One of the big garden-tool brands wants us to build their all-wheel-drive robotic lawn mower, for people with large, steep gardens who won't bury a boundary wire. It has to find its own way, also under trees where satellite reception drops out. They'd take 80,000 a year and they reopen the price every autumn, so aim for 650 euros at our gate and look for things we can buy or tool once and use often.

What it has to do: climb a 70% slope, get over a 40 mm lawn edge, drive at 0.8 m/s on the flat, and turn without scuffing the grass. Cut at least 350 mm wide, with the height set from the app anywhere from 30 to 60 mm. Run 2.9 hours on a charge at 90 W average, on their 21.6 V system. People will hose it down, so IPX6, and it works from -10 to 40 °C. One person lifts it into a car: 22 kg at most, and no bigger than 780 x 600 x 320 mm. The robotic mower standard, IEC 60335-2-107, applies, so think about lifting, hands and feet, and stopping it in a hurry.

It must charge on the dock they already sell. That has two spring contacts 36 mm apart, centred 140 mm above the ground, which can land 20 mm high or low and give 25.2 V at up to 7 A. An infrared beacon sits on the centre line, 100 mm up. We're a plastics and light-metal shop. Turned work is fine, but our boring bars only reach 54 mm deep.

---

## What the slope and the lawn edge ask

I aim for 19 kg, with the centre of mass midway between the axles and about 110 mm up (an estimate).

- **Climbing.** On 70% (35°) the weight pulls back with 19 x 9.81 x 0.574 = 107 N, and rolling on grass adds about 12 N. The lower axle carries about 68% of the load, whether the mower climbs forwards or in reverse. At a wheel radius of 86 mm, each lower wheel needs 119 x 0.68 / 2 x 0.086 = 3.5 N m.
- **Dropping off the edge.** A wheel carries about 47 N at rest. If tread and ground give 2 mm under that, a 40 mm fall multiplies that by 1 + √(1 + 2 x 40 / 2) = 7.4, so I design for 350 N.

## Gripping uphill without scuffing

| Choice | Alternative | Why it loses |
|---|---|---|
| Four driven wheels, the front two with free rollers | Driven rear wheels, front castors | The rear wheels carry 68% of the load, so they need a grip of 0.7 / 0.68 = 1.03 |
| | Four plain tyres | The front pair is dragged sideways in every turn |
| | Steered front wheels | Two more motors and sealed steering pivots, against the price |
| Geared hub motors | Direct hub motors | The 18 mm motor stack gives 0.82 N m; 3.5 N m needs about 77 mm, and the hub has less than 60 mm at the motor's rim |
| Two cutting discs | One 350 mm disc | At the same tip speed, 330 W takes 1.9 N m from one motor, against 0.53 N m from each of two |
| Discs side by side | Staggered, overlapping by 10 mm | Adds 76 mm of length: 771 of the 780 allowed |

A speed difference between left and right turns the mower. Each front wheel has two rows of eight rollers, half a pitch apart, so the nose slides sideways while the wheel still drives. The rear wheels have plain rubber tyres, which are cheaper.

## One hub for four corners

The price settles this: one axle, drum, cover and gear set serves all four wheels, 320,000 a year.

- An 18-tooth sun drives three 36-tooth planets on a fixed carrier, and these drive a 90-tooth ring in the drum, so the ratio is 5.
- The motor's 0.82 N m gives 4.1 N m, or about 3.8 N m after losses, against 3.5 N m needed. At 560 rpm the wheel turns at 112 rpm, or 1.0 m/s.
- Drum and cover turn together on a 6902 and a 626 bearing. With the 350 N on the outer roller row, the 626 takes 361 N, against a static rating of about 0.95 kN.
- That bends the axle's 8 mm journal with 361 x 38 = 13.7 N m: 273 MPa, and up to twice that at the sharp shoulder. Annealed 420 steel yields near 350 MPa, so the axle is hardened.
- The drum's deepest bearing seat ends 52 mm from its open face, within the 54 mm reach.

## Keeping four wheels on the ground

The rear axles are clamped to one rigid cast beam. Each front wheel has its own cast arm, which swings 5° down and 6° up against a coil spring. With the wheel's middle 156 mm from the pivot, that is about 14 mm down and 16 mm up. A nylon stop inside the spring ends the upward travel. A magnet in each arm shows when the nose is lifted.

## Cutting deck

Six swinging blades on each disc sweep a 197 mm circle; the disc axes are 202 mm apart. A blade that hits a stone folds back. One M8 screw lifts both motors on a common carrier along two rods. Its lead of 1.25 mm gives an angle of about 3°, so it holds its height without power. Side guards, 45 mm off the ground, reach about 60 mm beyond the blades; whether that keeps feet out has to be tested.

## Finding the way, and the dock

Satellite position alone fails under trees, so a LiDAR and a stereo camera share a cast head, with the satellite antenna under the plastic shell. A mast would see further, but the head already stands 279 mm high. The nose has the touch bumper, so the mower backs onto the dock. The rigid rear axle keeps the charging strips at a steady height.

## Materials and processes

| Pieces | Material | Process, and what it asks |
|---|---|---|
| Chassis, belly covers | PP-GF30 | Injection moulded; even walls, draft, slides for side openings |
| Shell, bumper cover, hub caps | ASA | Injection moulded; stands sunlight |
| Discs, rims, roller frames | PA6-GF30 | Injection moulded; ribs in place of thick walls |
| Arms, beam, drums, covers, carrier, lid, head | Aluminium A380 | Die cast; machined only at seats and threads |
| Axles | Stainless 420 | Turned, hardened, ground |
| Ring gears, planet carriers | Sintered steel | Pressed; straight-sided shapes |
| Sun gears | 16MnCr5 | Turned, hobbed, case hardened |
| Planets, rod bushes | Acetal | Injection moulded |
| Blades | Stainless 420 | Stamped, hardened, ground |
| Tyres, rollers; boots, bellows | Natural rubber; EPDM | Moulded |

Bought: motors, bearings, seals, battery, LiDAR, camera, navigation computer, sockets, switches and screws.

## Water and leads

The main board and the navigation computer sit in a gasketed box whose cast lid is also their heat sink. Thirteen sealed sockets in the lid take the outside leads, except the antenna's, which has a gland. Each wheel's 4 mm lead runs through the axle's 8 mm bore. Bellows seal the cutter motors where they pass through the deck.

## Assembly and service

1. Build hubs, wheels and discs on the bench.
2. Slide beam and arms into the chassis from the sides, then fit springs, lift, boards and battery from above.
3. Plug in and close the lid, then clamp the axles from below.
4. Fit bumper, shell and head, then belly covers, discs and guards.
5. Test: turn each wheel alone and work every key, switch and sensor, so that a swapped plug shows.

Three screws free a disc, and one frees a blade.

## Check against the brief

| Target | Verdict |
|---|---|
| 70% slope | Straight up and down only: torque 3.8 against 3.5 N m at 19 kg, but losses and rolling drag are guesses and about 20.6 kg uses it all, so the pull must be measured, and be checked again with the brakes' weight; grip to be tested. Holding still without power: missed |
| 40 mm edge | Missed where the edge is unmapped and the discs are low. With the discs raised, 42 mm under the guards' screw heads when level, about 32 with the front arms on their upper stops. That misses a raised edging: guards and comb must sit 8 mm higher; climbing to be tested |
| 0.8 m/s | Met: 1.0 |
| No scuffing | To be tested |
| 350 mm cut | Met: 399, less a 5 mm strip in the middle |
| 30 to 60 mm height | Met: 25 to 70 |
| 2.9 h at 90 W | Met on paper with a 14 Ah pack: 21.6 x 14 / 90 = 3.36 h. Only 14% of that is spare for cold and age, so it needs a run at -10 °C with a worn pack. One of 12 Ah would just miss, at 2.88 h with no reserve. Cells of 3.5 Ah fit the same case but cost more, and their peak current, 45 / 4 = 11 A each for a second, must be checked |
| IPX6, -10 to 40 °C | IPX6 missed so far: the cutter motors are IP65, with shaft ends open to the hose, and need a better seal; the key switch needs a rated type. All else to be tested; charging below 0 °C, which harms lithium-ion cells, has to be worked out |
| 22 kg | Not shown: 19 is an aim, without the hub brakes; the parts' weights have to be added up |
| 780 x 600 x 320 mm | Met: about 695 x 533 x 279 |
| IEC 60335-2-107 | Stop button, safety key, lift sensing and guards provided; to be tested |
| Navigation under trees | To be tested |
| Dock | Met: strips 36 apart, centred at 140, flat for 23 mm up and down; receiver at 101; six cells take 6 x 4.2 = 25.2 V, and the socket bears 12 A against 7 |
| 650 euros | Not costed; a priced parts list, brakes included, is due before release. The common hub, moulded and sintered gears, single lift and plain rear tyres serve it |

Weak spots, of which I accept all but the creep, the swing across a bank and the low discs, which hold up release:

- There is no mechanical brake. Shorted motor windings slow the wheels, but a stopped mower creeps on a steep bank. Each hub needs a brake that holds without power, which costs room and money. On 70% each lower wheel must hold 107 x 0.68 / 2 x 0.086 = 3.1 N m, or 3.1 / 5 = 0.62 N m at the rotor; the brake's place in the hub and its cores in the wheel's lead have to be worked out.
- Across a 70% bank the front rollers run free, so the rear tyres, on half the load, would need a grip of 0.7 / 0.5 = 1.4; the nose swings downhill, brakes or not. So the controller takes every bank over 25% straight up and down and turns beyond it. Across 25% the rear tyres need 0.25 / 0.5 = 0.5; whether the mower can cross that much, and stop on it sideways, has to be tested.
- The blade circles are 5 mm apart, so a straight pass leaves a thin strip for the next one.
- Discs set low can touch a 40 mm edge, so the controller stops before every mapped edge and raises them to 70 mm. How it catches an unmapped one in time has to be worked out.
- Only 1.1 mm separates the hub screws from the heads of the roller frames' screws.
- The four wheel plugs are alike, and so are the seven signal plugs, so a swapped pair shows only in the final test.

The hub brakes, a way to catch unmapped edges, the higher guards and comb, and the better seals of cutter motors and key switch aren't in the model yet.

design.py (build123d, millimetres) builds the pieces and their assembly, and ends with product, the parts list, where each made piece names the folder of its shop programs. Its other words: bodies: what moves as one, the first standing still; joins: how the copies of a body hold; joints: a tree, each at 0 in the pose drawn; stops: copies that meet at the end of a range; couples: gears, screws, belts and cables; followers: pushed along until they touch; rolls: how it runs on the floor; springs: their two ends; cables: drawn only; order: each copy with the way it comes from, and how far; show: about six seconds of the product at work; along: threaded on before the wire is fixed; yearly: how many are made in a year; spec: the ratings, loads, sizes and flows of such a product; drives: what moves each axis. Part 1 of 4:

FILE: design.py
"""All-wheel-drive robotic lawn mower: four geared hubs, two cutting discs on a common lift, LiDAR and stereo head.

The nose points to -y and the mower's left side to +x; the origin lies on the floor between the two discs.
"""
import math
from functools import cache

from build123d import *


SIDES = (1, -1)


def mirrored(half):
    """A closed outline from its +x half."""
    return [*half, *((-c[0], *c[1:]) for c in reversed(half))]


def pairs(places):
    return [(s * p[0], *p[1:]) for p in places for s in SIDES if s > 0 or p[0]]


def oblong(w, h, r=0, at=(0, 0)):
    return [(at[0] + a * w / 2, at[1] + b * h / 2, r) for a, b in ((1, -1), (1, 1), (-1, 1), (-1, -1))]


def polar(r, angle):
    return r * math.cos(math.radians(angle)), r * math.sin(math.radians(angle))


def circle_of(r, count, start=0):
    return [polar(r, start + k * 360 / count) for k in range(count)]


DRAFT = 1.0
CORNER, ROOT = 1.5, 0.8  # radii in the mouldings' inside corners: between walls, and at the root of ribs and bosses
PILOT, CLEAR, BOSS = 2.8, 4.0, 8.0  # for the 3.5 tapping screws (ISO 7049)

# Running gear
WHEEL_R, FRONT_Y, REAR_Y, HUB_X = 86, -213, 218, 115
AXLE_Z = WHEEL_R

# Cutting unit
DISC_X, CUT_HEIGHT, CUT_RANGE = 101, 50, (25, 70)

# Top shell. The rim is a side profile (y, z, radius); each row runs from the rim over crease, crown, foot and ridge to the spine.
SHELL_WALL, INLAY = 2.8, 1.2  # wall, and depth of the beds of lenses and keypad
RIM = [(-420, 112, 0), (-308, 112, 20), (-245, 131, 200), (-150, 144, 60), (-58, 122, 60), (150, 166, 200), (254, 205, 60), (420, 217, 0)]
SKIN = [
    ((45, -307), (37, -303, 121), (0, -308, 121)),
    ((51, -280), (43, -280, 137), (0, -280, 140)),
    ((59, -245), (51, -245, 156), (0, -245, 160)),
    ((66, -200), (56, -200, 177), (0, -200, 180)),
    ((75, -153), (73, -142, 163), (70, -141, 170), (67, -140, 177), (60, -140, 195), (0, -140, 197)),
    ((125, -131), (113, -105, 166), (92, -105, 171), (71, -105, 176), (61, -105, 205), (0, -105, 207)),
    ((190, -103), (175, -76, 161), (125, -75, 176), (73, -75, 191), (61, -75, 213), (0, -75, 215)),
    ((246, -80), (221, -56, 155), (147, -45, 184), (77, -45, 208), (60, -45, 221), (0, -45, 223)),
    ((242, -10), (222, -5, 167), (150, -5, 197), (82, -5, 222), (58, -5, 229), (0, -5, 232)),
    ((239, 70), (222, 68, 178), (150, 68, 210), (85, 68, 232), (55, 68, 238), (0, 68, 241)),
    ((236, 157), (219, 145, 191), (148, 145, 213), (85, 150, 234), (52, 155, 241), (0, 158, 245)),
    ((160, 200), (145, 180, 210), (113, 184, 221), (82, 188, 231), (50, 192, 239), (0, 195, 243)),
    ((71, 254), (65, 234, 226), (57, 233, 230), (49, 232, 233), (37, 232, 236), (0, 232, 239)),
    ((57, 288), (46, 285, 228), (0, 285, 232)),
    ((44, 324), (35, 319, 224), (0, 326, 226)),
]
SKIN_TIPS, SKIN_CORNERS = ((18, -312), (18, 331)), {5: 10, 11: 8, 13: 10}
SKIN_BLENDS = (5, 5, 5, 6, 99, 9, 6, 99)
SHELL_SCREWS = pairs([(0, -252, 131), (221, -54, 132), (212, 123, 168), (100, 190, 200), (57, 175, 182)])  # x, y, top of the chassis' tower
LENS = [(219, 114), (246, 107), (246, 160), (217, 154)]
BAND = ((70, 220), (197, 155), 20)  # the grooved band on each rear shoulder: ends, grooves
KEYPAD = mirrored([(19, 79, 8), (28, 93, 6), (41, 90, 10), (62, 94, 12), (62, 122, 13), (36, 122, 10), (26, 104, 8)])
KEYS, KEY_STEM_Z = pairs([(46, 107), (11, 91)]), 234.5  # the first is the power key
KEY_HOLE, KEY_WEB = 19, 0.65  # each key hangs in a thin web over a wide hole
LAMP_AT, LAMP_Z, LAMP = (223, 140), 167.5, (8, 20, 5, 2)  # status lamp and its window behind each lens
KEY_BOARD_Z, KEY_BOARD_SCREWS, RAIN_PINS, RAIN_BOSS_Z = 229, pairs([(27, 108)]), pairs([(5, 40)]), 230
STOP = mirrored([(21, 121, 5), (47, 158, 6), (30, 190, 6)])
STOP_Y, STOP_COLLAR_Z, STOP_TRAVEL, STOP_TRAY_Z = 156, 234, 3, 214
STOP_SPRINGS, STOP_SWITCH_Z, SPIGOT_ROOT = pairs([(26, STOP_Y)]), 221.3, 0.5  # either side of the switch
PLUNGER_X, PLUNGER_TOP, PLUNGER_TRAVEL = -2.5, 10.9, 3.6  # of the switches, which trip after 0.8
STOP_SCREWS = pairs([(48, 135), (0, 201)])  # of the tray under the button
LEVEL = Plane((0, -183, 179.3), (1, 0, 0), (0, *polar(1, 105.4)))  # the seat of the sensor head
HEAD_FLANGE = mirrored([(17, -178, 4), (23, -186, 4), (52, -186, 8), (52, -73, 6), (56, -66, 5), (56, -51, 5), (50, -44, 6), (50, -30, 10)])
HEAD_SCREWS, HEAD_DRAIN = pairs([(34, -178), (50.5, -58)]), (0, -42, 8)

# Chassis: corners (x, y, radius) at the belly and at z = 215, of which the rim leaves the lower part
WALL, BELLY_Z, TUB_TOP, DECK_Z = 3.0, 58, 215, 90
FLOOR_Z = DECK_Z + WALL
TUB_LOW = mirrored([(42, -277, 14), (58, -158, 18), (241.5, -75, 28), (233, 93, 6), (78, 138, 4), (63, 240, 60), (40, 320, 12)])
TUB_HIGH = mirrored([(47, -366, 20), (87, -147, 18), (246.4, -79, 30), (236.7, 113, 6), (92, 152, 4), (69, 250, 60), (41, 326, 14)])
WINGS = mirrored([(234.8, 100, 0), (233.5, 155, 14), (72, 252.5, 10), (60, 262, 0)])
DECK_LOW = mirrored([(56, -146, 12), (207, -78.5, 12), (207, 88, 8), (62, 130, 12)])
DECK_HIGH = mirrored([(55, -142, 12), (204, -75.5, 10), (204, 84, 7), (62, 124, 12)])
FLANK = Plane((237.7, 0, BELLY_Z), (-0.0506, 1, 0), (1, 0.0506, -0.03))
STERN = Plane((0, 323, 136.5), (-1, 0, 0), (0, 157, -6))
GRIP = [(-32, 65, 7), (95, 65, 7), (99, 139, 9), (-32, 111, 8)]  # y, z, radius
GRIP_SCREWS, GRIP_BACK, GRIP_FOOT = [(218, -14), (218, 62)], 212, 66
SHIELD_SCREWS = pairs([(30, -133), (90, -118), (138, -97), (181, -77), (188, 71), (146, 92), (95, 106)])
GUARD_SCREWS, GUARD_Z = [(235, -45), (232.5, 11), (229.5, 69)], 45
NOSE_SCREWS = pairs([(0, -267), (29, -253), (35, -173)])
DOOR_SCREWS, SKID_SCREWS = pairs([(44, 163), (0, 190), (38, 225)]), pairs([(36, 295), (44, 247)])
COMB = pairs([(94 + 14.5 * k, -135.3 + 6.56 * k) for k in range(8)])  # teeth that straighten the grass ahead of the discs
SKIRT_AT, SKIRT_PITCH = (213, 4), 94
SKIRT_SCREWS = pairs([(SKIRT_AT[0], SKIRT_AT[1] + s * SKIRT_PITCH / 2) for s in SIDES])
BELLY_SLOTS, ARCH_RIBS = pairs([(56, 212)]), [(122, 128, 205), (190, 110, 150)]  # x, from y, to y
SPRUE, SPEAKER_Y, SPEAKER_SCREWS = (0, 24), 311, pairs([(27.5, 308)])
TONGUE, TONGUE_SCREWS = (27, -282, 84, 100), pairs([(21.7, -296)])  # half width, end, underside, top
PLUG_WAY = 13.5  # holes and slots that a lead's plug is passed through
DOCK, KEY_AT, EYE_AT, STRIPS = oblong(50, 84, 5, (0, -6.5)), (0, 22.5), (0, -35.5), pairs([(18, 3.5)])  # on the stern: panel, key, infrared window, charging strips
STRIP, STRIP_KEY_Z = (24.4, 4.4, -9, 6), 0.9  # half span, bed, tip, width; hole in each leg
RECEIVER = (28, 9, 8, 2)  # behind the infrared window
NOSE_DRAINS, DRAINS = pairs([(18, -175)]), pairs([(0, 248), (229, 38)])  # through the chassis' floor

# Dry room for lift and boards
BOX = mirrored([(58, -118, 8), (153, -62, 10), (153, 80, 8), (66, 108, 8)])
LID_Z, LID_SCREWS = 135, pairs([(0, -127.5), (107, -100), (162.5, -52), (162.5, 14), (162.5, 74), (119, 101), (32, 117.5)])
LID_WALL, LID_TOP, TERRACE_Z, HUMP_Z, PEAK_Z = 2.5, LID_Z + 5.5, 160, 183, 202
SOCKETS = {  # in the lid: kind, x, y, top of the lid there
    "front left": ("Motor", 50, -94, LID_TOP), "front right": ("Motor", -50, -94, LID_TOP), "rear left": ("Motor", 56, 86, TERRACE_Z), "rear right": ("Motor", -56, 86, TERRACE_Z),
    "battery": ("Battery", 25, 80, TERRACE_Z), "charger": ("Charger", -12, 86, TERRACE_Z), "tail": ("Signal", -34, 86, TERRACE_Z),
    "arms": ("Signal", 72, -72, LID_TOP), "bumper": ("Signal", -72, -72, LID_TOP), "keys": ("Signal", -45, 64, TERRACE_Z), "stop": ("Signal", -21, 64, TERRACE_Z),
    "lidar": ("Signal", 18, -94, LID_TOP), "camera": ("Signal", -18, -94, LID_TOP)}
SOCKET_THREAD, SOCKET_TAIL, PLUG_TOP, COUPLING = {"Motor": 12, "Charger": 12, "Signal": 12, "Battery": 20}, 9, 32, 0.75  # the plug's thread is that share of the socket's
GLAND, VENT, ANTENNA = (100, -72), (-100, -72), (85, 22)
BOARD_Z, BOARD_SCREWS, BOARD_PROPS = 103, pairs([(142, 57), (62, 97), (48, 54)]), pairs([(14, 88), (0, 62), (108, 66), (30, 43)])
BOARD_TOP, COMPUTER_TOP, COMPUTER_SCREWS = BOARD_Z + 1.6, BOARD_Z + 11, pairs([(66, -72), (46, -107)])
DRIVER_X, DRIVER_YS, DRIVER, PAD = 77, (60.5, 82), (11, 15.9, 3.5), 1.5  # the wheels' bridge chips, and the thermal pads as squeezed
CUTTER_SOCKET, PHASE_PITCH, HALL_SOCKET, WHEEL_SOCKET_X = (108, 55.8), 7.49, (130.5, 54), DRIVER_X - 17
HEADERS = {"battery": (0, 86), "charger": (29, 85), "keys": (-29, 86), "stop": (40, 46.5), "tail": (18, 46.5), "bumper": (-40, 38.5), "lift": (-20, 38.5), "home": (-2, 38.5),
           "computer": (14, 38.5), "arms": (40, 38.5)}  # on the main board
BATTERY_Y, BATTERY_Z, BATTERY_SCREWS = 219, 103, pairs([(24, 151), (22, 287)])

# Suspension and axles
PIVOT_X, SWING = 20, (-5, 6)  # pivots inside the nose, and the degrees of droop and bump
ARM_W, ARM_TOP, ARM_LOW, ARM_END, AXLE_D, AXLE_FLAT = 30, 11, -10, 113, 14, 6
ARM_WINDOW = oblong(38, 36, 4, (FRONT_Y, AXLE_Z + 0.5))
CLAMP_Y, FRONT_CLAMP, REAR_CLAMP = 11, (100.5, 25, 13), (94, 38, 20)  # middle, length, screw pitch
PIVOT_PIN, SADDLE_Y, SADDLE_T = 50, 20.4, 9.2  # each end of a pin lies in a hollow cross-beam
BLOCK_SCREWS = pairs([(8.5, FRONT_Y + s * SADDLE_Y) for s in SIDES])
BEAM_X, BEAM_PITCH, CHEEK_X = 24, 17, 50  # pedestals and saddles of the rear beam
BEAM_TOP, BEAM_RAMP = 17, (42, 64)  # two ribs on each end of the beam take over from the walls that its clamp cuts short
ARM_NECK, BEAM_NECK, NECK_ROUND, CLAMP_FACE = 54, 66, 4, 0.4  # from here outward the channels are full but for the axle's trough
BEAM_SCREWS = pairs([(BEAM_X, REAR_Y + s * BEAM_PITCH / 2) for s in SIDES])
BLOCK_EDGE, BLOCK_Z, ARM_MAGNET = 16, 99.5, (11, 7)  # the magnet lies under a Hall sensor that tells when the nose is lifted
STRUT = Plane((98, -215.5, 152), (1, 0, 0), (0, *polar(1, 110)))  # top of the spring bracket, on the left spring's axis
SPRING_FOOT, SPRING_HEAD, CAP_ROOF, STOP_TIP, BRACKET_T = -54, 14, 16, -43, 6.5  # along the spring's axis
BRACKET_FEET, BARS = [(38, -241.5, 133), (38, -185.5, 153.5)], (-237, -185.5)
BAR_W, FOOT_H, FENDER_SCREWS = 19, 12, [(-12, -19), (-3, 22)]

# Hub, measured outward from HUB_X: gearing and seats of its inside
MODULE, SUN, PLANET, RING = 0.8, 18, 36, 90
PLANET_R = MODULE * (SUN + PLANET) / 2
PLANET_PIN, PLANET_PIN_SEAT = 5, 4.98  # the carrier's seats are reamed under the pins
COVER_Z, DRUM_END, LUG_R, CAP_R, MESH_Z = 29, 85, 48, 38, (59, 67)
FLANGE_Z, SPIGOT_END = COVER_Z - 3, COVER_Z + 6  # of the cover, behind the inner rollers
LUG_TOP = COVER_Z + 5  # the drum's lugs and their screws end short of the spider screws' heads, however the tread is turned
COVER_SEAT, DRUM_SEAT = 27.99 / 2, 18.99 / 2  # N7 on the bearings
SEAL_LEAD_IN, STACK, CAN_R = [(13.3, 9.5), (13, 8.6)], (31, 49), 32.2  # the motor's iron, and the bore of its rotor's bell
SPIGOT_R, DRUM_BORE = 40.47, [(42.5, COVER_Z), (42.5, COVER_Z + 1.2), (40.5, COVER_Z + 1.2), (40.5, 57.5), (40, 58.5), (40, MESH_Z[1])]

# Wheels, measured as the hub
ROWS, ROLLERS, ROLLER_R, ROLLER_L, SPIDER_R, SPIDER_WAIST = (42, 80), 8, 16, 42, 49.5, 8
ROLLER_PATH, ROLLER_SEAT, STAGGER, OMNI_TURN = WHEEL_R - ROLLER_R, 4.96, 180 / ROLLERS, 15  # the seats pinch the pins
CAP_Z = (88, 97)  # front, rear
LUGS, TYRE_R, TYRE_Z, BARREL_R = 12, 80, (18, 110), 62

# Discs and blades
DISC_R, BLADE_R, BLADE, DISC_SCREW_R, MOTOR_SCREW_R = 86, 75, (36, 19, 0.6), 13.5, 22
BLADE_HEEL, BLADE_HOLE, BLADE_BEVEL = 13, 5.2, 2.6
CROSS_PIN, CROSS_PIN_Z = 3, 16.5  # through hub and shaft, above the blades

# Lift: carrier, guide rods, bridge and lead screw
POD_Z, PLATE_Z, ROD_X, ROD_Z, BRIDGE_Z, LEAD = CUT_HEIGHT + 22, CUT_HEIGHT + 95, 36, 102, 174, 1.25
LIFT_TEETH, HOME = 36, (23.5, 0)
LIFT_MOTOR_SCREWS = [(x, y - LIFT_TEETH - 7) for x, y in circle_of(15.5, 3, 30)]
STAYS, STAY_Z, STAY_PLAY = pairs([(0, -68.8, -62), (18, 11, 24.4)]), BRIDGE_Z - 6, 0.4  # ribs of the lid that hold the bridge fore and aft: x, from y, to y

# Bumper, measured forward
BUMPER_Z, BUMPER_BACK, BUMPER_RIM, BUMPER_TRAVEL, BUMPER_FACE = 96.5, 317, 329, 4, 362
BUMPER_INSIDE, BUMPER_STOP_X = BUMPER_FACE - 2.7, 31  # the cover's inner face, and two ribs that it stops on
BUMPER_POSTS, BUMPER_SWITCHES, SLEEVE_W, SWITCH_W = pairs([(150, 95)]), pairs([(92, 95)]), 336, 342  # guides, springs and switches

# Sensor head
LIDAR_Y, LIDAR_Z, DOME_Z, DOME_R, CAMERA_Z, FACE_Y = -78, 227, 250, 22, 213, -167
ROOF = Plane((0, -148, 233.8), (1, 0, 0), (0, *polar(1, 96)))
LIDAR_SCREWS = [(x, y + LIDAR_Y) for x, y in circle_of(29, 4, 45)]
CAGE_SCREWS, CAMERA_SCREWS, LENS_X = pairs([(29, LIDAR_Y)]), pairs([(30, -140)]), 35
WINDOW = mirrored([(10, 204, 1), (13, 201, 1), (48, 201, 4), (48, 226, 4)])


def outline(corners, inset=0.0, z=0.0):
    """A closed wire through corners (x, y, radius), moved inward by inset."""
    points = [Vector(c[0], c[1], z) for c in corners]
    hand = math.copysign(1, sum(p.cross(q).Z for p, q in zip(points, points[1:] + points[:1])))
    bends = []
    for k, p in enumerate(points):
        a, b = (p - points[k - 1]).normalized(), (points[(k + 1) % len(points)] - p).normalized()
        turn = math.atan2(a.cross(b).Z, a.dot(b))
        p = p + Vector(-a.Y - b.Y, a.X + b.X) * (hand * inset / (1 + a.dot(b)))
        r = max(corners[k][2] - math.copysign(1, turn * hand) * inset, 0.3) if corners[k][2:] and corners[k][2] else 0
        leg = r * abs(math.tan(turn / 2))
        bends.append((p - a * leg, p + (b - a).normalized() * (r / math.cos(turn / 2) - r), p + b * leg) if r else (p,))
    edges = []
    for bend, after in zip(bends, bends[1:] + bends[:1]):
        edges += [Edge.make_three_point_arc(*bend)] if len(bend) > 1 else []
        edges.append(Edge.make_line(bend[-1], after[0]))
    return Wire(edges)


def tiers(*levels, on=Plane.XY):
    """A solid ruled through levels (corners, inset, z)."""
    return Solid.make_loft([outline(*level) for level in levels], ruled=True).moved(on.location)


def lean(height, draft=DRAFT):
    return abs(height) * math.tan(math.radians(draft))


def prism(corners, z0, z1, draft=DRAFT, inset=0.0, on=Plane.XY):
    """An outline that has its size at z0 and narrows by the draft toward z1."""
    if not draft:
        return Solid.extrude(Face(outline(corners, inset, z0)), (0, 0, z1 - z0)).moved(on.location)
    return tiers((corners, inset, z0), (corners, inset + lean(z1 - z0, draft), z1), on=on)


def spun(*profile):
    """A profile (r, z, radius) revolved about Z."""
    return Solid.revolve(Face(outline(profile)).moved(Plane.XZ.location), 360, Axis.Z)


def peg(d, z0, z1, draft=DRAFT, at=(0, 0)):
    """A round boss or core pin of diameter d at z0, narrowing toward z1."""
    return spun((0, z0), (d / 2, z0), (d / 2 - lean(z1 - z0, draft), z1), (0, z1)).moved(Pos(*at[:2]))


def pegs(places, d, z0, z1, draft=DRAFT):
    return [peg(d, z0, z1, draft, at) for at in places]


def block(x0, x1, y0, y1, z0, z1):
    return Solid.make_box(x1 - x0, y1 - y0, z1 - z0, Plane((x0, y0, z0)))


def both(*solids):
    return [*solids, *(s.mirror(Plane.YZ) for s in solids)]


def around(count, *solids, start=0):
    return [s.rotate(Axis.Z, start + k * 360 / count) for k in range(count) for s in solids]


def cut(*solids):
    add([s for item in solids for s in (item if isinstance(item, list) else [item])], mode=Mode.SUBTRACT)


def keep(solid):
    add(solid, mode=Mode.INTERSECT)


def inside_corners(part, where=None, **level):
    """The edges at which two faces meet in a hollow corner: all, those whose middle passes the test where, or those on a level of X, Y or Z."""
    normals = {}
    for face in part.faces():
        for edge in face.edges():
            if where(edge @ 0.5) if where else all(abs(getattr(edge @ t, axis) - at) < 0.01 for axis, at in level.items() for t in (0.2, 0.5, 0.9)):
                normals.setdefault(edge, []).append(face.normal_at(edge @ 0.5))
    return ShapeList(edge for edge, n in normals.items() if len(n) == 2 and n[0].get_angle(n[1]) > 25 and n[0].cross(edge % 0.5).dot(n[1]) > 0)


def eased(points, reach, guide=None, crisp=()):
    """A control polygon with its corners cut back by reach, the size of each blend; crisp legs stay straight."""
    guide, out = guide or points, [points[0]]
    for k, (p, q) in enumerate(zip(points, points[1:])):
        leg = (guide[k + 1] - guide[k]).length
        out += [p + (q - p) * min(reach[k] / leg, 0.3), *[(p + q) / 2] * (k in crisp), q + (p - q) * min(reach[k + 1] / leg, 0.3)]
    return out + [points[-1]]


def smoothed(points):
    """Points on the cubic B-spline of a control polygon, two to each span."""
    out = [points[0]]
    for a, b, c, d in zip(points, points[1:], points[2:], points[3:]):
        out += [(a + b * 4 + c) / 6, (a + b * 23 + c * 23 + d) / 48]
    return out + [(points[-3] + points[-2] * 4 + points[-1]) / 6, points[-1]]


def sculpt(net, depth, floor=None):
    """The solid under a net of control points, lofted row by row, depth below its surface."""
    wires, last, wide = [], len(net) - 1, len(net[0]) - 1
    for i, row in enumerate(net):
        points = []
        for j, p in enumerate(row):
            along, across = net[min(i + 1, last)][j] - net[max(i - 1, 0)][j], row[min(j + 1, wide)] - row[max(j - 1, 0)]
            normal = along.cross(across).normalized()
            if i in (0, last):
                normal = Vector(0, math.copysign(1, p.Y), 0) if floor is None else Vector(0, normal.Y, normal.Z)
            points.append(p - normal * depth)
        knots = [0] * 3 + list(range(wide - 1)) + [wide - 2] * 3
        feet = [points[-1], *(Vector(p.X, p.Y, floor) for p in (points[-1], points[0]) if floor is not None), points[0]]
        wires.append(Wire([Edge.make_bspline(points, knots, 3), *(Edge.make_line(a, b) for a, b in zip(feet, feet[1:]))]))
    return Solid.make_loft(wires)


def rim_z(y):
    return next(a[1] + (b[1] - a[1]) * (y - a[0]) / (b[0] - a[0]) for a, b in zip(RIM, RIM[1:]) if y <= b[0])


def under_rim(drop=0.0):
    """All that lies below the joint between shell and chassis."""
    return prism([*((y, z - drop, r) for y, z, r in RIM), (RIM[-1][0], -60), (RIM[0][0], -60)], -400, 400, 0, on=Plane.YZ)


@cache
def skin(depth=0.0):
    """The body under the top shell's outer face, or depth inside it."""
    rows = []
    for (x, y), *rest in SKIN:
        z, rest = rim_z(y), [Vector(p) for p in rest]
        edge = Vector(x, y, z)
        toward = Vector(rest[0].X - x, rest[0].Y - y, 0).normalized()
        lip = edge + toward * 0.8 + Vector(0, 0, min(14 if y > 190 else 10, (rest[0].Z - z) / 2))
        flank = [edge * (1 - t) ** 2 + lip * (2 * t * (1 - t)) + rest[0] * t * t for t in (0.15, 0.3, 0.45, 0.6)] if len(rest) == 2 else [lip]
        rows.append([edge - toward * 0.8 - Vector(0, 0, 16), edge, *flank, *rest])
    tips = [[Vector(x * f, y, rim_z(y) - h) for f, h in zip((1, 1, 1, 0.95, 0.8, 0.6, 0.4, 0), (16, 13, 10, 8, 7, 6.5, 6, 6))] for x, y in SKIN_TIPS]
    rows = [row + [Vector(-p.X, p.Y, p.Z) for p in row[-2::-1]] for row in (tips[0], *rows, tips[1])]
    reach = [SKIN_CORNERS.get(k, 99) for k in range(len(rows))]
    guide = [row[1] for row in rows]
    rows = [eased(row, SKIN_BLENDS + SKIN_BLENDS[-2::-1], crisp=(2, 3, 6, 7, 10, 11)) for row in rows]
    return sculpt(list(zip(*(smoothed(eased(column, reach, guide)) for column in zip(*rows)))), depth)


def below(plane, level=0.0):
    return block(-500, 500, -500, 500, level - 400, level).moved(plane.location)


def above(plane, level=0.0):
    return block(-500, 500, -500, 500, level, level + 400).moved(plane.location)


def height(plane, y, level=0.0):
    """z of a sloping plane at y."""
    return plane.origin.Z + (level - plane.z_dir.Y * (y - plane.origin.Y)) / plane.z_dir.Z


def rib(a, b, t, z0, z1, draft=0.6):
    """A rib from a to b, t thick at z1 and thicker at its root z0."""
    side = (Vector(*b) - Vector(*a)).normalized().rotate(Axis.Z, 90) * (t / 2)
    return prism([tuple(Vector(*p) + side * s)[:2] for p, s in ((a, 1), (a, -1), (b, -1), (b, 1))], z1, z0, -draft)


def foot_slots(play, level):
    """The gaps in the nose's sides that the bars of the spring bracket pass through."""
    return both(*(prism(oblong(40, BAR_W + 2 * play, 0, (64, y)), height(STRUT, y) + 5, 100, -3) & below(STRUT, level) for y in BARS))


def band_grooves():
    a, b, count = Vector(*BAND[0]), Vector(*BAND[1]), BAND[2]
    return both(*(prism(oblong(3, 19), 170, 250, 0).moved(Pos(a + (b - a) * k / (count - 1)) * Rot(0, 0, 8)) for k in range(count)))


def lamp_windows():
    return both(prism(oblong(6, 20, 2, LAMP_AT), 172, 200, -DRAFT))


def make_top_shell():
    with BuildPart() as room:  # the inside with its ledges and bosses
        add(skin(SHELL_WALL))
        cut(prism(HEAD_FLANGE, 170, 235, -0.6, -2.2) & above(LEVEL, -2.6),  # ledge under the head
            [peg(BOSS, height(LEVEL, y) - 9, 235, -DRAFT, (x, y)) for x, y in HEAD_SCREWS],
            [peg(BOSS - 0.6, z, z + 80, -0.6, (x, y)) for x, y, z in SHELL_SCREWS],
            prism(STOP, STOP_COLLAR_Z, 250, -DRAFT, -2.2), pegs(STOP_SCREWS, BOSS, STOP_COLLAR_Z - 8, 250, -DRAFT),
            pegs(KEY_BOARD_SCREWS, 7, KEY_BOARD_Z, 250, -DRAFT), prism(oblong(19, 9, 4, (0, RAIN_PINS[0][1])), RAIN_BOSS_Z, 250, -DRAFT))
    with BuildPart() as inlays:  # beds of keypad and lenses, grooves of the shoulders
        add([prism(KEYPAD, 220, 250, 0, -0.1), *both(prism(LENS, 150, 210, -DRAFT, 0.3)), *band_grooves()])
        cut(skin(INLAY))
    with BuildPart() as shell:
        add(skin())
        cut(under_rim())
        cut(room.part)
        cut(inlays.part.solids())
        # seat of the head, shaft of the stop button with a lead-in that clears the root of its collar, notches for the bracket
        cut(prism(HEAD_FLANGE, 170, 235, 0, -0.3) & above(LEVEL), tiers((STOP, -1.1, STOP_COLLAR_Z - 0.5), (STOP, -0.37, STOP_COLLAR_Z + 1), (STOP, -0.56, 250)), foot_slots(0.4, 0.4))
        # cable well, holes for keys, lamps and rain pins, pilots of the screws
        cut(prism(oblong(72, 100, 10, (0, -100)), 170, 235, 0), pegs(KEYS, KEY_HOLE, 225, 250, 0), lamp_windows(), pegs(RAIN_PINS, 4.1, 225, 250, 0),
            [peg(PILOT, height(LEVEL, y) - 10, 235, 0, (x, y)) for x, y in HEAD_SCREWS],
            [peg(PILOT, z - 1, z + 12, 0, (x, y)) for x, y, z in SHELL_SCREWS],
            pegs(STOP_SCREWS, PILOT, 220, 237, 0), pegs(KEY_BOARD_SCREWS, 2.3, 220, 238, 0))
        cut(peg(HEAD_DRAIN[2], 200, 235, 0, HEAD_DRAIN))  # drain under the head
    return shell.part


@cache
def make_side_lens():
    with BuildPart() as lens:
        add(prism(LENS, 150, 210, -DRAFT, 0.45))
        keep(skin(-0.2))
        cut(skin(INLAY))
        cut(under_rim())
    return lens.part


def make_keypad():
    with BuildPart() as relief:  # leaves a web that gives 0.7 under 5 N
        add(pegs(KEYS, KEY_HOLE, 225, 250, 0))
        keep(skin(KEY_WEB - 0.1))
    with BuildPart() as pad:
        add(prism(KEYPAD, 220, 250, 0))
        keep(skin(-0.1))
        cut(skin(INLAY))
        cut(relief.part.solids())
        add([spun((0, KEY_STEM_Z), (2.5, KEY_STEM_Z), (3, z - 1), (5.5, z - 1), (5.5, z + 0.7), (4.5, z + 1.1), (0, z + 1.1)).moved(Pos(x, y))
             for (x, y), z in zip(KEYS, (239.7, 239.7, 240.6, 240.6))])
    return pad.part


def stud(x, y, z0, z1):
    """A tall screw boss, and its two core pins: the pilot from above, the hollow from below."""
    draft = -2 if z1 - z0 > 50 else -DRAFT
    hollow = [peg(4.4, z1 - 16.5, z0 - 35, draft, (x, y))] if z1 - z0 > 20 else []
    return peg(BOSS + 0.4, z1, z0, draft, (x, y)), [peg(PILOT, z1 + 1, max(z1 - 14, z0), 0, (x, y)), *hollow]


def tower(x, y, z0, z1):
    """A hollow tower that a screw is driven up through, and its core pins."""
    return peg(13.4, z1, z0, -0.6, (x, y)), [peg(8.6, z1 - WALL, z0 - 8, -0.6, (x, y)), peg(4.5, z1 - 4, z1 + 1, 0, (x, y))]


def rooted(*solids):
    """Ribs and bosses that stand on the belly's floor, with their roots and inside corners rounded."""
    with BuildPart() as standing:
        add([*solids, prism(TUB_LOW, BELLY_Z, BELLY_Z + WALL, 0, -WALL)])
        fillet(inside_corners(standing.part), ROOT)
        cut(below(Plane.XY, BELLY_Z + WALL))
    return standing.part.solids()


def bracket_foot(x, y, z):
    """A stud of the spring bracket with its gusset, which points away from the swing arm, and its core pins."""
    (post, pins), s = stud(x, y, BELLY_Z + WALL - 1, z), math.copysign(1, y - FRONT_Y)
    return rooted(post, rib((x, y + s * 3), (x, y + s * 8), 2, BELLY_Z + WALL - 1, z))[0], pins


def pedestal(x):
    """A hollow seat of the rear beam for two screws and their washers, and its cores."""
    top, plan = AXLE_Z + ARM_LOW, oblong(15, BEAM_PITCH + 15, 7, (x, REAR_Y))
    return prism(plan, top, BELLY_Z + WALL - 1, -DRAFT), [prism(plan, top - WALL, BELLY_Z - 5, -DRAFT, 2.4), *pegs([at for at in BEAM_SCREWS if at[0] == x], 4.5, top - 4, top + 1, 0)]


def cross_beam(y):
    """The hollow saddle of two ends of the pivot pins, and its cores."""
    cores = [prism(oblong(w, SADDLE_T - 4.8, 1, (x, y)), z, BELLY_Z - 5, -0.6, inset) for x, w, z, inset in ((0, 62, AXLE_Z - 7, 0), (0, 27, AXLE_Z - WALL, 0.1), *((s * 28.5, 4, AXLE_Z - WALL, 0.1) for s in SIDES))]
    return rib((-33, y), (33, y), SADDLE_T, BELLY_Z + WALL - 1, AXLE_Z), [core.fillet(ROOT, core.edges().group_by(Axis.Z)[-1]) for core in cores]


def chassis_windows():
    """What the slides cut on the left side, the nose and the tail."""
    return ([prism(ARM_WINDOW, 44, 75, 0, on=Plane.YZ), prism(GRIP, 223.5, 250, 0, on=Plane.YZ),
             prism(oblong(ARM_W + 1.4, BEAM_TOP - ARM_LOW + 1.4, 1.5, (REAR_Y, AXLE_Z + (BEAM_TOP + ARM_LOW) / 2)), 59, 80, 0, on=Plane.YZ)],
            peg(PLUG_WAY, -TONGUE[1] - 5, -TONGUE[1] + 1, 0, (0, 92)).moved(Plane.XZ.location), prism(DOCK, -4, 2, 0, on=STERN))


def sprue_dimple():
    return spun((0, DECK_Z - 1), (4, DECK_Z - 1), (4, DECK_Z), (0, DECK_Z + 2.4)).moved(Pos(*SPRUE))


def make_chassis():
    inner = BELLY_Z + WALL
    down_stop = AXLE_Z + (ARM_LOW + 24 * math.sin(math.radians(SWING[0]))) / math.cos(math.radians(SWING[0]))
    posts = [*(tower(x, y, inner - 1 if y < 100 or abs(x) < 70 else rim_z(y) - 6, z) for x, y, z in SHELL_SCREWS),
             *(pedestal(s * BEAM_X) for s in SIDES), *(cross_beam(FRONT_Y + s * SADDLE_Y) for s in SIDES),
             *(stud(x, y, AXLE_Z - 1, BLOCK_Z) for x, y in BLOCK_SCREWS), *(stud(x, y, inner - 1, BATTERY_Z) for x, y in BATTERY_SCREWS),
             *(stud(x, y, FLOOR_Z - 1, LID_Z) for x, y in LID_SCREWS), *(stud(x, y, FLOOR_Z - 1, BOARD_Z) for x, y in BOARD_SCREWS + COMPUTER_SCREWS)]
    feet = [bracket_foot(*at) for at in pairs(BRACKET_FEET)]
    socket = oblong(2 * TONGUE[0] + 0.6, 60, 0, (0, TONGUE[1] - 29.7))
    sides, nose, tail = chassis_windows()
    with BuildPart() as room:
        add(tiers((TUB_LOW, WALL, BELLY_Z), (TUB_HIGH, WALL, TUB_TOP)))
        cut(below(Plane.XY, inner), tiers((DECK_LOW, -WALL, BELLY_Z), (DECK_HIGH, -WALL + 0.3, FLOOR_Z)), prism(socket, TONGUE[3] + WALL, 50, -DRAFT, -WALL))
        fillet(inside_corners(room.part, Z=FLOOR_Z), WALL)
    with BuildPart() as tub:
        add(tiers((TUB_LOW, 1.5, BELLY_Z), (TUB_LOW, 0, BELLY_Z + 1.5), (TUB_HIGH, 0, TUB_TOP)))
        add(prism(WINGS, TUB_TOP, 140, 0) - under_rim(WALL))  # arches over the rear wheels
        fillet(inside_corners(tub.part).filter_by(lambda edge: abs((edge % 0.5).Z) < 0.7), CORNER)
        add(both(*(rib((x, y0), (x, y1), 1.6, TUB_TOP, 145, 0.5) - under_rim(WALL + 6) for x, y0, y1 in ARCH_RIBS)))
        keep(under_rim().fuse(*foot_slots(0, -BRACKET_T - 0.4)))
        cut(room.part)
        fillet(inside_corners(tub.part, Z=inner), CORNER)
        # a collar on each arch grips a status lamp
        collar = oblong(*LAMP[:2], LAMP[3], LAMP_AT)
        add(both(prism(collar, LAMP_Z + 2.5, 155, -DRAFT, -1.6) - prism(collar, LAMP_Z + 3, 150, DRAFT, 0.8) - under_rim(1)))
        cut(both(prism(collar, LAMP_Z, LAMP_Z + 3, -0.5, 0.06)))
        # dry room, with collars for the bellows and sockets for the guide rods and the lead screw
        add(prism(BOX, LID_Z + 1, FLOOR_Z - 1, -0.6, -1) - prism(BOX, LID_Z + 1, FLOOR_Z - 1, 0.6, 1))
        fillet(inside_corners(tub.part, Z=FLOOR_Z), CORNER)
        add([*pegs(pairs([(DISC_X, 0)]), 79, FLOOR_Z - 1, FLOOR_Z + 6), *pegs(pairs([(ROD_X, 0), (0, 0)]), 14, FLOOR_Z - 1, ROD_Z)])
        add([post for post, pins in posts])
        add([rib((x - 5, y), (x + 5, y), 1.8, FLOOR_Z - 1, BOARD_Z) for x, y in BOARD_PROPS])  # back the main board where plugs and fuse are pushed in
        # saddles whose cheeks hold the rear beam fore and aft, lower stops of the swing arms, and the bracket's feet
        add(both(rib((CHEEK_X, REAR_Y - 22), (CHEEK_X, REAR_Y + 22), 2.6, inner - 1, AXLE_Z + 3)
                 - prism(oblong(10, ARM_W + 0.2 - 2 * lean(ARM_LOW, 1.5), 0, (CHEEK_X, REAR_Y)), AXLE_Z + ARM_LOW, AXLE_Z + 4, -1.5)))
        fillet(inside_corners(tub.part, Z=inner), ROOT)
        add([*rooted(*both(rib((PIVOT_X + 22.8, FRONT_Y - 16), (PIVOT_X + 22.8, FRONT_Y + 16), 2.4, inner - 1, down_stop))), *(foot for foot, pins in feet)])
        # bosses for the screws that come from below
        add([*pegs(SHIELD_SCREWS, BOSS, FLOOR_Z - 1, FLOOR_Z + 7), *pegs(SKIRT_SCREWS, BOSS, inner - 1, inner + 7),
             *pegs(TONGUE_SCREWS, BOSS, TONGUE[3] + 1, TONGUE[3] + 12), *pegs(pairs(GUARD_SCREWS), 7, BELLY_Z + 2, GUARD_Z + WALL)])
        add(rooted(*pegs(NOSE_SCREWS + DOOR_SCREWS + SKID_SCREWS, BOSS, inner - 1, inner + 7), *pegs(pairs(GRIP_SCREWS), 10, inner - 1, GRIP_FOOT), *pegs(SPEAKER_SCREWS, BOSS, inner - 1, inner + 8)))
        fillet(inside_corners(tub.part, Z=FLOOR_Z), ROOT)
        # comb on the front edge, cored from above
        add([prism(oblong(7, 8, 1, at), BELLY_Z + 2, GUARD_Z + 1, 4) for at in COMB])
        cut([peg(3.4, inner + 1, GUARD_Z + 3.5, 1.5, at) for at in COMB])
        # dimple that the sprue is cut back into
        add(spun((0, FLOOR_Z - 1), (8, FLOOR_Z - 1), (0, FLOOR_Z + 3.2)).moved(Pos(*SPRUE)))
        cut(sprue_dimple())
        # cutting deck, socket of the bumper's tongue, windows; then the holes
        cut(tiers((DECK_LOW, -0.5, BELLY_Z - 4), (DECK_HIGH, 0, DECK_Z)), prism(socket, TONGUE[3], 50, -DRAFT), both(*sides), nose, tail)
        fillet(inside_corners(tub.part, Z=DECK_Z), CORNER)
        fillet(inside_corners(tub.part, lambda at: at.Y < TONGUE[1] + 5 and at.Z > inner + WALL), 0.6)  # in and round the socket
        fillet(inside_corners(tub.part, lambda at: 80 < abs(at.X) < 215 and at.Z > 145), ROOT)  # ribs and towers on the arches
        cut([pin for post, pins in posts + feet for pin in pins], pegs(pairs([(DISC_X, 0)]), 74, FLOOR_Z + 7, DECK_Z - 1, -DRAFT),
            peg(7.94, 103, FLOOR_Z, 0), pegs(pairs([(ROD_X, 0)]), 7, 103, FLOOR_Z, 0), pegs(NOSE_DRAINS + DRAINS, 5, 50, inner + 1, 0),
            [peg(8, -PIVOT_PIN / 2 - 1, PIVOT_PIN / 2 + 1, 0).moved(Pos(s * PIVOT_X, FRONT_Y, AXLE_Z) * Rot(90, 0, 0)) for s in SIDES],
            [prism(oblong(4, 22, 1.9, at), 50, inner + 1, 0) for at in BELLY_SLOTS],
            pegs(SHIELD_SCREWS, PILOT, DECK_Z - 1, FLOOR_Z + 5, 0), pegs(NOSE_SCREWS + DOOR_SCREWS + SKID_SCREWS + SKIRT_SCREWS, PILOT, 50, inner + 8, 0),
            pegs(TONGUE_SCREWS, PILOT, 95, 115, 0), pegs(pairs(GUARD_SCREWS), PILOT, 40, BELLY_Z + 1, 0), pegs(pairs(GRIP_SCREWS), CLEAR, 50, 70, 0), pegs(SPEAKER_SCREWS, PILOT, inner - 0.5, 70, 0),
            prism(oblong(64, 18, 5, (0, 173)), 50, inner + 1, 0), prism(oblong(36, 5, 2, (0, SPEAKER_Y)), 50, inner + 1, 0))  # hatch behind the service door, port of the speaker
    return tub.part


def grip_pins():
    """Pilot and lightening hole of each screw lug."""
    return [peg(d, GRIP_FOOT - 9, GRIP_FOOT + deep, 0, (x + out, y)) for x, y in GRIP_SCREWS for d, out, deep in ((PILOT, 0, 9.6), (3, 4.8, 4.4))]


def make_grip_panel():
    back = [(-26, 88, 6), (90, 88, 6), (93, 133, 7), (-26, 107, 6)]
    with BuildPart() as panel:  # the pocket that a hand lifts the mower by
        add(tiers((GRIP, 0.1, 248), (GRIP, 0.5, 228), (back, 0, GRIP_BACK), on=Plane.YZ))
        fillet(panel.faces().sort_by(Axis.X)[0].edges(), 3.6)
        add([prism(oblong(7, 11, 0, (y, GRIP_FOOT + 5.45)), 228.5, x - 3.6, 0.6, on=Plane.YZ) for x, y in GRIP_SCREWS])
        cut(tiers((GRIP, 2.3, 249), (GRIP, 2.9, 229.4), (back, 2, GRIP_BACK + 2.4), on=Plane.YZ))
        fillet([edge for x in (229.4, GRIP_BACK + 2.4) for edge in inside_corners(panel.part, X=x)], 1.2)
        cut(above(FLANK, -0.3))
        cut(grip_pins())
    return panel.part


@cache
def make_side_guard():
    plate = [(218, -132, 3), (241, -132, 5), (267, -78, 60), (252, 142, 5), (229, 142, 5), (231, 80, 1), (223.5, 80, 1), (229, -53, 1), (241, -53, 1), (244, -78, 40), (218, -125, 3)]
    foot = [(225, -131.7, 2), (241, -131.7, 5), (266.7, -78, 60), (251.7, 141.7, 5), (235, 141.7, 3), (249.5, -77, 50)]
    crest = [(230, -125, 2), (239.5, -125, 3), (260, -77, 55), (246.5, 134, 3), (236.7, 134, 2), (250.5, -76.5, 50)]
    top, saddle = 83, [(-97, 84, 0), (-84, 66, 3), (94, 66, 3), (102, 84, 0)]
    with BuildPart() as hollow:  # ribbed cells, open below
        add(tiers((foot, 2.2, GUARD_Z), (crest, 2.2, top - 2.4)))
        cut(prism(saddle, 200, 280, 0, -2.4, Plane.YZ), [rib((220, y), (270, y), 1.6, top, GUARD_Z, 0.5) for y in (-102, -70, -44, -17, 10, 37, 63, 89, 114)])
    with BuildPart() as guard:
        add(tiers((foot, 0, GUARD_Z), (crest, 0, top)))
        cut(prism(saddle, 200, 280, 0, on=Plane.YZ))
        add(prism(plate, GUARD_Z, GUARD_Z + WALL))
        cut(hollow.part.solids(), pegs(GUARD_SCREWS, CLEAR, 40, 50, 0))
    return guard.part


def make_deck_shield():
    z = DECK_Z - 2.5
    with BuildPart() as shield:
        add(prism(DECK_HIGH, DECK_Z, z, 2, CORNER - 0.1))  # its rim lies against the deck's rounded corner
        add(prism(oblong(52, 258, 6, (0, -9)), z + 0.5, z - 5, 55))  # keel between the discs
        cut(prism(oblong(50, 256, 5, (0, -9)), DECK_Z, z - 2.5, 55))
        cut(pegs(pairs([(DISC_X, 0)]), 73, 80, 95, 0), pegs(SHIELD_SCREWS, CLEAR, 80, 95, 0))
    return shield.part


def make_deck_skirt():
    half = SKIRT_PITCH / 2
    edge = [(-16, half + 5, 2), (-16, half - 3, 6), (-7.5, 12, 60), (-7.5, -12, 60), (-16, 3 - half, 6), (-16, -half - 5, 2)]
    with BuildPart() as skirt:  # closes the deck's side, clear of the blades; alike at both ends
        add(prism([(4, -half - 5, 2), (4, half + 5, 2), *edge], 0, -WALL, 2))
        add(prism([*((x + 0.6, y) for x, y, r in edge[1:-1]), *((x + 2.8, y) for x, y, r in edge[-2:0:-1])], -1, -9, 2))  # lip
        cut(pegs([(0, s * half) for s in SIDES], CLEAR, -5, 1, 0), pegs([(GRIP_SCREWS[0][0] - SKIRT_AT[0], s * (GRIP_SCREWS[0][1] - SKIRT_AT[1])) for s in SIDES], 9, -5, 1, 0))
    return skirt.part

def belly_plate(corners, screws, grooves=(), holes=()):
    """A flat cover under the chassis, with sunk grooves and drain holes."""
    add(tiers((corners, 0, BELLY_Z), (corners, 0.03, BELLY_Z - 1.5), (corners, 1.6, BELLY_Z - WALL)))
    cut([prism(g, BELLY_Z - WALL, BELLY_Z - WALL + 1.2, 30) for g in grooves], pegs(screws, CLEAR, 50, 60, 0), pegs(holes, 5, 50, 60, 0))


def nose_gutters():
    # they lead the chassis' drains out over the cover
    return [prism(oblong(6, 20, 2, (x, y + 7)), BELLY_Z, BELLY_Z - 1.2, 10) for x, y in NOSE_DRAINS]


def make_nose_cover():
    with BuildPart() as cover:
        belly_plate(mirrored([(40, -275, 14), (54, -165, 12)]), NOSE_SCREWS, holes=pairs([(42, -217), (44, -184)]))
        cut(nose_gutters())
    return cover.part


def make_service_door():
    with BuildPart() as door:
        belly_plate(mirrored([(53, 154, 6), (46, 232, 4)]), DOOR_SCREWS, [oblong(22, 52, 2, (s * 19, 195)) for s in SIDES], pairs([(0, 163), (17, 214)]))
    return door.part


def make_tail_skid():
    with BuildPart() as skid:
        belly_plate(mirrored([(61, 233, 3), (39, 318, 12)]), SKID_SCREWS, [oblong(18, 48, 2, (s * 15, 278)) for s in SIDES], pairs([(0, 248), (29, 248)]))
        cut([prism(oblong(6, 3, 0.8, (8 * k, SPEAKER_Y)), 50, 60, 0) for k in range(-3, 4)])
    return skid.part


def bridge_stays():
    """Ribs that prop the guide rods' upper ends through the bridge; their tips lead it in as the lid goes on."""
    room = tiers((BRIDGE, -STAY_PLAY - 3, STAY_Z - 1), (BRIDGE, -STAY_PLAY, BRIDGE_Z - 2), (BRIDGE, lean(PEAK_Z - BRIDGE_Z + 2, 1.5) - STAY_PLAY, PEAK_Z))
    return [rib((x, y0), (x, y1), 2, PEAK_Z - 1, STAY_Z, 1.5) - room for x, y0, y1 in STAYS]


def make_inner_lid():
    valley = (DRIVER_X - 8, DRIVER_X + 8, 49)
    hump = mirrored([(120, -52, 25), (151, -25, 20), (151, 68, 12), (valley[1], 68, 8), (valley[1], valley[2], 3)])
    rooms = [(hump, HUMP_Z), (oblong(100, 100, 12, (0, -22)), PEAK_Z), (mirrored([(valley[0], 30, 5), (valley[0], 99, 10)]), TERRACE_Z)]
    roof, computer = LID_TOP - LID_WALL, COMPUTER_TOP + PAD
    with BuildPart() as lid:  # closes the dry room and is its heat sink, with humps over motors, lift and plugs
        add([prism(BOX, LID_Z, LID_TOP, 2, -4.6), *pegs(LID_SCREWS, 14, LID_Z, LID_Z + 3, 2), *(prism(plan, LID_TOP - 1, z, 2) for plan, z in rooms)])
        add(both(*(rib((x, -46), (x, -4), 1.6, HUMP_Z - 1, HUMP_Z + 6, 3) for x in range(60, 111, 10))))  # cooling fins
        cut(prism(BOX, LID_Z, roof, 3, 4.2), [prism(plan, roof - 0.5, z - LID_WALL, 2, LID_WALL - 0.1) for plan, z in rooms])
        cut(prism(BOX, LID_Z, LID_Z + 3, 2, -2.1) - prism(BOX, LID_Z, LID_Z + 3, -2, 2.1))  # gasket groove
        # blades that reach down to the thermal pads on the wheels' drivers and on the computer
        add(both(rib((DRIVER_X, DRIVER_YS[0] - 6.5), (DRIVER_X, DRIVER_YS[1] + 6.5), 4.6, roof + 1, BOARD_TOP + DRIVER[2] + PAD, 1.2)))
        add([rib((-36, -107), (36, -107), 3.8, roof + 1, computer, 1.5), *(rib((x, -107), (x, -76), 3.8, roof + 1, computer, 1.5) for x in (-33, 0, 33))])
        add(spun((4, 190), (5.8, 190), (6.3, 200), (3.5, 200)).moved(Pos(0, -LIFT_TEETH)))  # keeps the lift pinion on its shaft
        add(bridge_stays())
        cut(pegs(LID_SCREWS, CLEAR, LID_Z, 145, -2), pegs([GLAND, VENT], 12.1, roof, 145, -2), [peg(SOCKET_THREAD[kind] + 0.1, z - LID_WALL, z + 1, -2, (x, y)) for kind, x, y, z in SOCKETS.values()])
    return lid.part


def make_lid_gasket():
    with BuildPart() as gasket:  # drawn free: the wall of the dry room squeezes it by a fifth
        add(prism(BOX, LID_Z + 0.5, LID_Z + 3, 0, -1.7))
        cut(prism(BOX, LID_Z, LID_Z + 4, 0, 1.7))
    return gasket.part


def make_dock_panel(pockets=True):
    with BuildPart() as panel:  # about the tail's wall: y up, z outward
        add([prism(DOCK, 0, 2.2, 2, -2), prism(DOCK, 0, -2, 0, 0.1)])
        add([prism(oblong(8.6, 53, 1, at), 2, STRIP[1], 3) for at in STRIPS])  # beds of the charging strips, which are moulded in
        cut(prism(DOCK, -2, -0.2, 0, 2.2), [prism(oblong(3.8, 44, 0.5, at), -1, 2.2, 3) for at in STRIPS])
        cut(prism(oblong(20, 10, 0, KEY_AT), -5, 5, 0, 0.04), prism(oblong(34, 13, 2, EYE_AT), -5, 5, 0), [make_charging_strip().moved(Pos(*at)) for at in STRIPS if pockets])
    return panel.part


def make_charging_strip():
    with BuildPart() as strip:
        half, bed, tip, width = STRIP
        with BuildSketch(Plane.YZ):
            add(Face(outline([*mirrored([(half + 1, bed + 1, 2), (half + 1, tip), (half, tip), (half, bed, 1)])])))
        extrude(amount=width / 2, both=True)
        cut(peg(2, -half - 2, half + 2, 0, (0, STRIP_KEY_Z)).moved(Plane.XZ.location))  # the plastic locks in these holes
    return strip.part


def make_dock_window():
    with BuildPart() as window:
        add([prism(oblong(37, 16, 3), 2.2, 3.4, 5), prism(oblong(34, 13, 2), 2.2, 0.4, 0, 0.1)])
        add(prism(oblong(*RECEIVER[:2], RECEIVER[3]), 0.4, -3.6, 1, -1.3))  # collar that grips the receiver
        cut(prism(oblong(*RECEIVER[:2], RECEIVER[3]), 0.4, -4, -0.5, 0.07))
    return window.part


def make_safety_key():
    with BuildPart() as key:
        add([prism(oblong(24, 10, 2), 3.7, 9, 3), prism(oblong(14, 4, 0.8), 3.7, -10, 0.6)])
        cut(prism(oblong(18.5, 4.6, 1), 9, 6, 2))
    return key.part


def socket(at, z0, seat, high=7):
    """The pocket that a microswitch stands in, plunger up: walls, and the room for case and terminals."""
    return prism(oblong(23.6, 10.2, 1, at), seat + high, z0, -0.6), [tiers(*((oblong(19.8, 6.4, 0, at), inset, seat + z) for inset, z in ((-0.06, 0), (-0.06, 2.8), (-0.2, high + 1)))), prism(oblong(17.4, 4.6, 0, at), seat + 1, z0 - 4, -DRAFT)]


def make_stop_button():
    with BuildPart() as button:
        add([tiers((STOP, 0, STOP_COLLAR_Z - 1), (STOP, 0.15, 247), (STOP, 4.5, 252)), prism(STOP, STOP_COLLAR_Z - 2, STOP_COLLAR_Z, 0, -2.2)])
        cut(tiers((STOP, 2, STOP_COLLAR_Z - 2), (STOP, 2.3, 246), (STOP, 5.5, 249.8)))
        add(peg(4, 250, STOP_SWITCH_Z + PLUNGER_TOP + 0.3, 0.6, (0, STOP_Y)))  # switch pusher
        fillet(inside_corners(button.part), 1)
        add(pegs(STOP_SPRINGS, 10, 250, 243))  # spring spigots, with small roots that the springs clear
        cut(pegs(STOP_SPRINGS, 7, 242, 249.8))
        fillet(inside_corners(button.part), SPIGOT_ROOT)
    return button.part


def make_stop_tray():
    rim, floor = STOP_COLLAR_Z - 2 - STOP_TRAVEL, STOP_TRAY_Z + 2.2
    walls, room = socket((-PLUNGER_X, STOP_Y), STOP_TRAY_Z + 1, STOP_SWITCH_Z - 2.9)
    with BuildPart() as tray:  # carries the springs and the switch, and ends the button's travel
        add(prism(STOP, rim, STOP_TRAY_Z, -DRAFT, -2))
        add([*pegs(STOP_SCREWS, 12.4, STOP_COLLAR_Z - 8, STOP_TRAY_Z, -DRAFT),
             *(rib((x * 0.9, y + (STOP_Y - y) * 0.1), (x * 0.74, y + (STOP_Y - y) * 0.26), 2, STOP_TRAY_Z, STOP_TRAY_Z + 10) for x, y in STOP_SCREWS)])
        fillet(inside_corners(tray.part).filter_by(lambda edge: edge.length > 8), ROOT)
        cut(prism(STOP, rim, floor, 1, -0.2))
        add(walls)
        fillet(inside_corners(tray.part, Z=floor), 1.1)
        add(pegs(STOP_SPRINGS, 10, STOP_TRAY_Z + 1, STOP_TRAY_Z + 8))
        cut(pegs(STOP_SPRINGS, 7, STOP_TRAY_Z, STOP_TRAY_Z + 6), pegs(STOP_SCREWS, 8, STOP_COLLAR_Z - 10.5, STOP_TRAY_Z - 1, -DRAFT))
        fillet([edge for z in (floor, STOP_TRAY_Z + 6, STOP_COLLAR_Z - 10.5) for edge in inside_corners(tray.part, Z=z)], SPIGOT_ROOT)
        cut(pegs(pairs([(16, 182), (12, 130)]), 5, 210, 220, 0))  # drains
        cut(room, pegs(STOP_SCREWS, CLEAR, 215, 235, 0))
    return tray.part


BUMPER_NOTCH = mirrored([(129, -332, 0), (116, -347, 8)])


def make_bumper_cover():
    rear = BUMPER_RIM + BUMPER_TRAVEL
    levels = [(oblong(416, 49, 9, (0, BUMPER_Z)), rear), (oblong(393, 38, 8, (0, 95.5)), 356), (oblong(388, 32, 7, (0, 94.5)), 360.5), (oblong(382, 25, 5, (0, 93.5)), BUMPER_FACE)]
    with BuildPart() as cover:
        add(tiers((levels[0][0], 0, rear), (levels[0][0], 0.03, rear + 1.6), *((corners, 0, w) for corners, w in levels[1:]), on=Plane.XZ))
        cut(tiers((levels[0][0], 2.6, rear), (levels[1][0], 2.4, 355.3), (levels[2][0], 2, BUMPER_INSIDE), on=Plane.XZ), prism(BUMPER_NOTCH, 60, 130, 0))
        with Locations(Plane.XZ):
            # guide posts and switch pushers
            add(pegs(BUMPER_POSTS, BOSS, SLEEVE_W, BUMPER_FACE - 2, -0.5))
            add([peg(4, SWITCH_W + PLUNGER_TOP + 0.8, BUMPER_FACE - 2, -1, (x + PLUNGER_X, z)) for x, z in BUMPER_SWITCHES])
            fillet(inside_corners(cover.part, Y=-BUMPER_INSIDE), CORNER)
            cut(pegs(BUMPER_POSTS, PILOT, SLEEVE_W - 1, BUMPER_FACE - 4, 0))
    return cover.part


def make_bumper_carrier():
    half, end, low, top = TONGUE
    rim, tongue = oblong(418, 49, 9, (0, BUMPER_Z)), oblong(2 * half, top - low, 1.5, (0, (low + top) / 2))
    seat, stop = SWITCH_W - 2.9, BUMPER_INSIDE - BUMPER_TRAVEL
    sockets = [socket(at, BUMPER_BACK + 1, seat, stop - seat) for at in BUMPER_SWITCHES]  # their ends stop the cover, and keep a blow off the switches
    wing = [(158, -BUMPER_BACK - 2), (208.4, -BUMPER_BACK - 2), (222, -306, 2), (220, -303, 1), (184, -303, 2)]
    with BuildPart() as carrier:
        with Locations(Plane.XZ):
            add(tiers((rim, 1.5, BUMPER_BACK), (rim, 0, BUMPER_BACK + 1.5), (rim, 0.2, BUMPER_RIM)))
            cut(prism(rim, BUMPER_RIM, BUMPER_BACK + WALL, 1.5, 2.6))
            add(prism(oblong(376, 30, 4, (0, 95.3)), 349, BUMPER_BACK + 1, -0.6) - prism(oblong(376, 30, 4, (0, 95.3)), 349, BUMPER_BACK + 1, 0.6, 1.8))
            fillet(inside_corners(carrier.part), 1.2)
            # ribs along both edges, switch pockets and guide sleeves, tongue
            add([rib((x, z0), (x, z1), 1.6, BUMPER_BACK + 1, BUMPER_RIM - 1) for x in range(-180, 181, 20) for z0, z1 in ((73.5, 81), (109.5, 119.5))])
            add([rib((s * BUMPER_STOP_X, 81.6), (s * BUMPER_STOP_X, 96), 1.6, BUMPER_BACK + 1, stop, 0.5) for s in SIDES])
            fillet(inside_corners(carrier.part), 0.6)
            add([*(walls for walls, room in sockets), *pegs(BUMPER_POSTS, 18, SLEEVE_W + 3, BUMPER_BACK + 1, -DRAFT), *pegs(BUMPER_POSTS, 12.6, SLEEVE_W + 2, SLEEVE_W + 9)])
            add(rib((0, 109.5), (0, 113), 2, BUMPER_BACK + 1, 342))  # marks the middle
            add(prism(tongue, -end, BUMPER_BACK + 1, -0.5, 0.15))
            fillet(inside_corners(carrier.part, Y=-BUMPER_BACK), CORNER)
            cut([prism(oblong(w, top - low - 5.2, 0.5, (x, (low + top) / 2)), BUMPER_BACK + 4, -end + 2.5, 0.5) for x, w in ((0, 33), *((x, 4.8) for x, y in TONGUE_SCREWS))], prism(oblong(20, 9, 3, (0, 92)), -end - 1, -end + 4, 0), [r for walls, room in sockets for r in room[:1]],
                [prism(oblong(17.4, 4.6, 0, at), SWITCH_W, BUMPER_BACK + WALL, 0.5) for at in BUMPER_SWITCHES],
                [prism(oblong(4, 14, 0, (x - math.copysign(4, x), z)), SWITCH_W + 6, BUMPER_BACK + WALL, 0.6) for x, z in BUMPER_SWITCHES],  # ways for the leads
                [prism(oblong(15, 14, 0, at), seat + 7, stop + 1, -2) for at in BUMPER_SWITCHES],  # and for the pushers
                pegs(BUMPER_POSTS, 13, SLEEVE_W, BUMPER_BACK - 1, -DRAFT),
                peg(8.7, SLEEVE_W - 1, SLEEVE_W + 10, 0, BUMPER_POSTS[0]), prism(oblong(9.8, 8.7, 4.3, BUMPER_POSTS[1]), SLEEVE_W - 1, SLEEVE_W + 10, 0))  # one sleeve is a slot
        # four fins at each end shield the omni wheels
        add(both(*(prism(wing, z - 2, z + 2, 0) & prism(oblong(500, 3, 0, (0, z)), BUMPER_BACK + 3, 300, 1, on=Plane.XZ) for z in (84, 90.5, 97, 103.5))))
        fillet([edge for w in (BUMPER_BACK, BUMPER_BACK + WALL) for edge in inside_corners(carrier.part, Y=-w)], ROOT)
        cut(pegs(TONGUE_SCREWS, CLEAR, 80, 105, 0))
    return carrier.part


def head_vents():
    """Three louvres on the left side of the head."""
    return [prism([(-141 + 1.5 * k, 206 + 5.6 * k), (-104 - k, 211 + 4.8 * k), (-104.7 - k, 214.4 + 4.8 * k), (-140 + 1.5 * k, 209.8 + 5.6 * k)], 47.6, 70, -DRAFT, on=Plane.YZ) for k in range(3)]


def head_opening():
    """Rebate and opening for the camera window."""
    # the notch in the rebate's top clears the window's gate mark
    return [prism([*WINDOW[:4], *mirrored([(4, 226), (3.4, 226.6)]), *WINDOW[4:]], -FACE_Y - 2.2, -FACE_Y + 1, 0, on=Plane.XZ), prism(oblong(92, 19, 3, (0, CAMERA_Z + 1.5)), -FACE_Y - 1, -FACE_Y - 14, 1, on=Plane.XZ)]


def head_chin():
    """The slope under the camera's face."""
    # shallow, so that the wall behind it stays thin
    return prism([(FACE_Y - 3, 204), (FACE_Y + 5, 185), (FACE_Y + 5, 170), (FACE_Y - 3, 170)], -60, 60, 0, on=Plane.YZ)
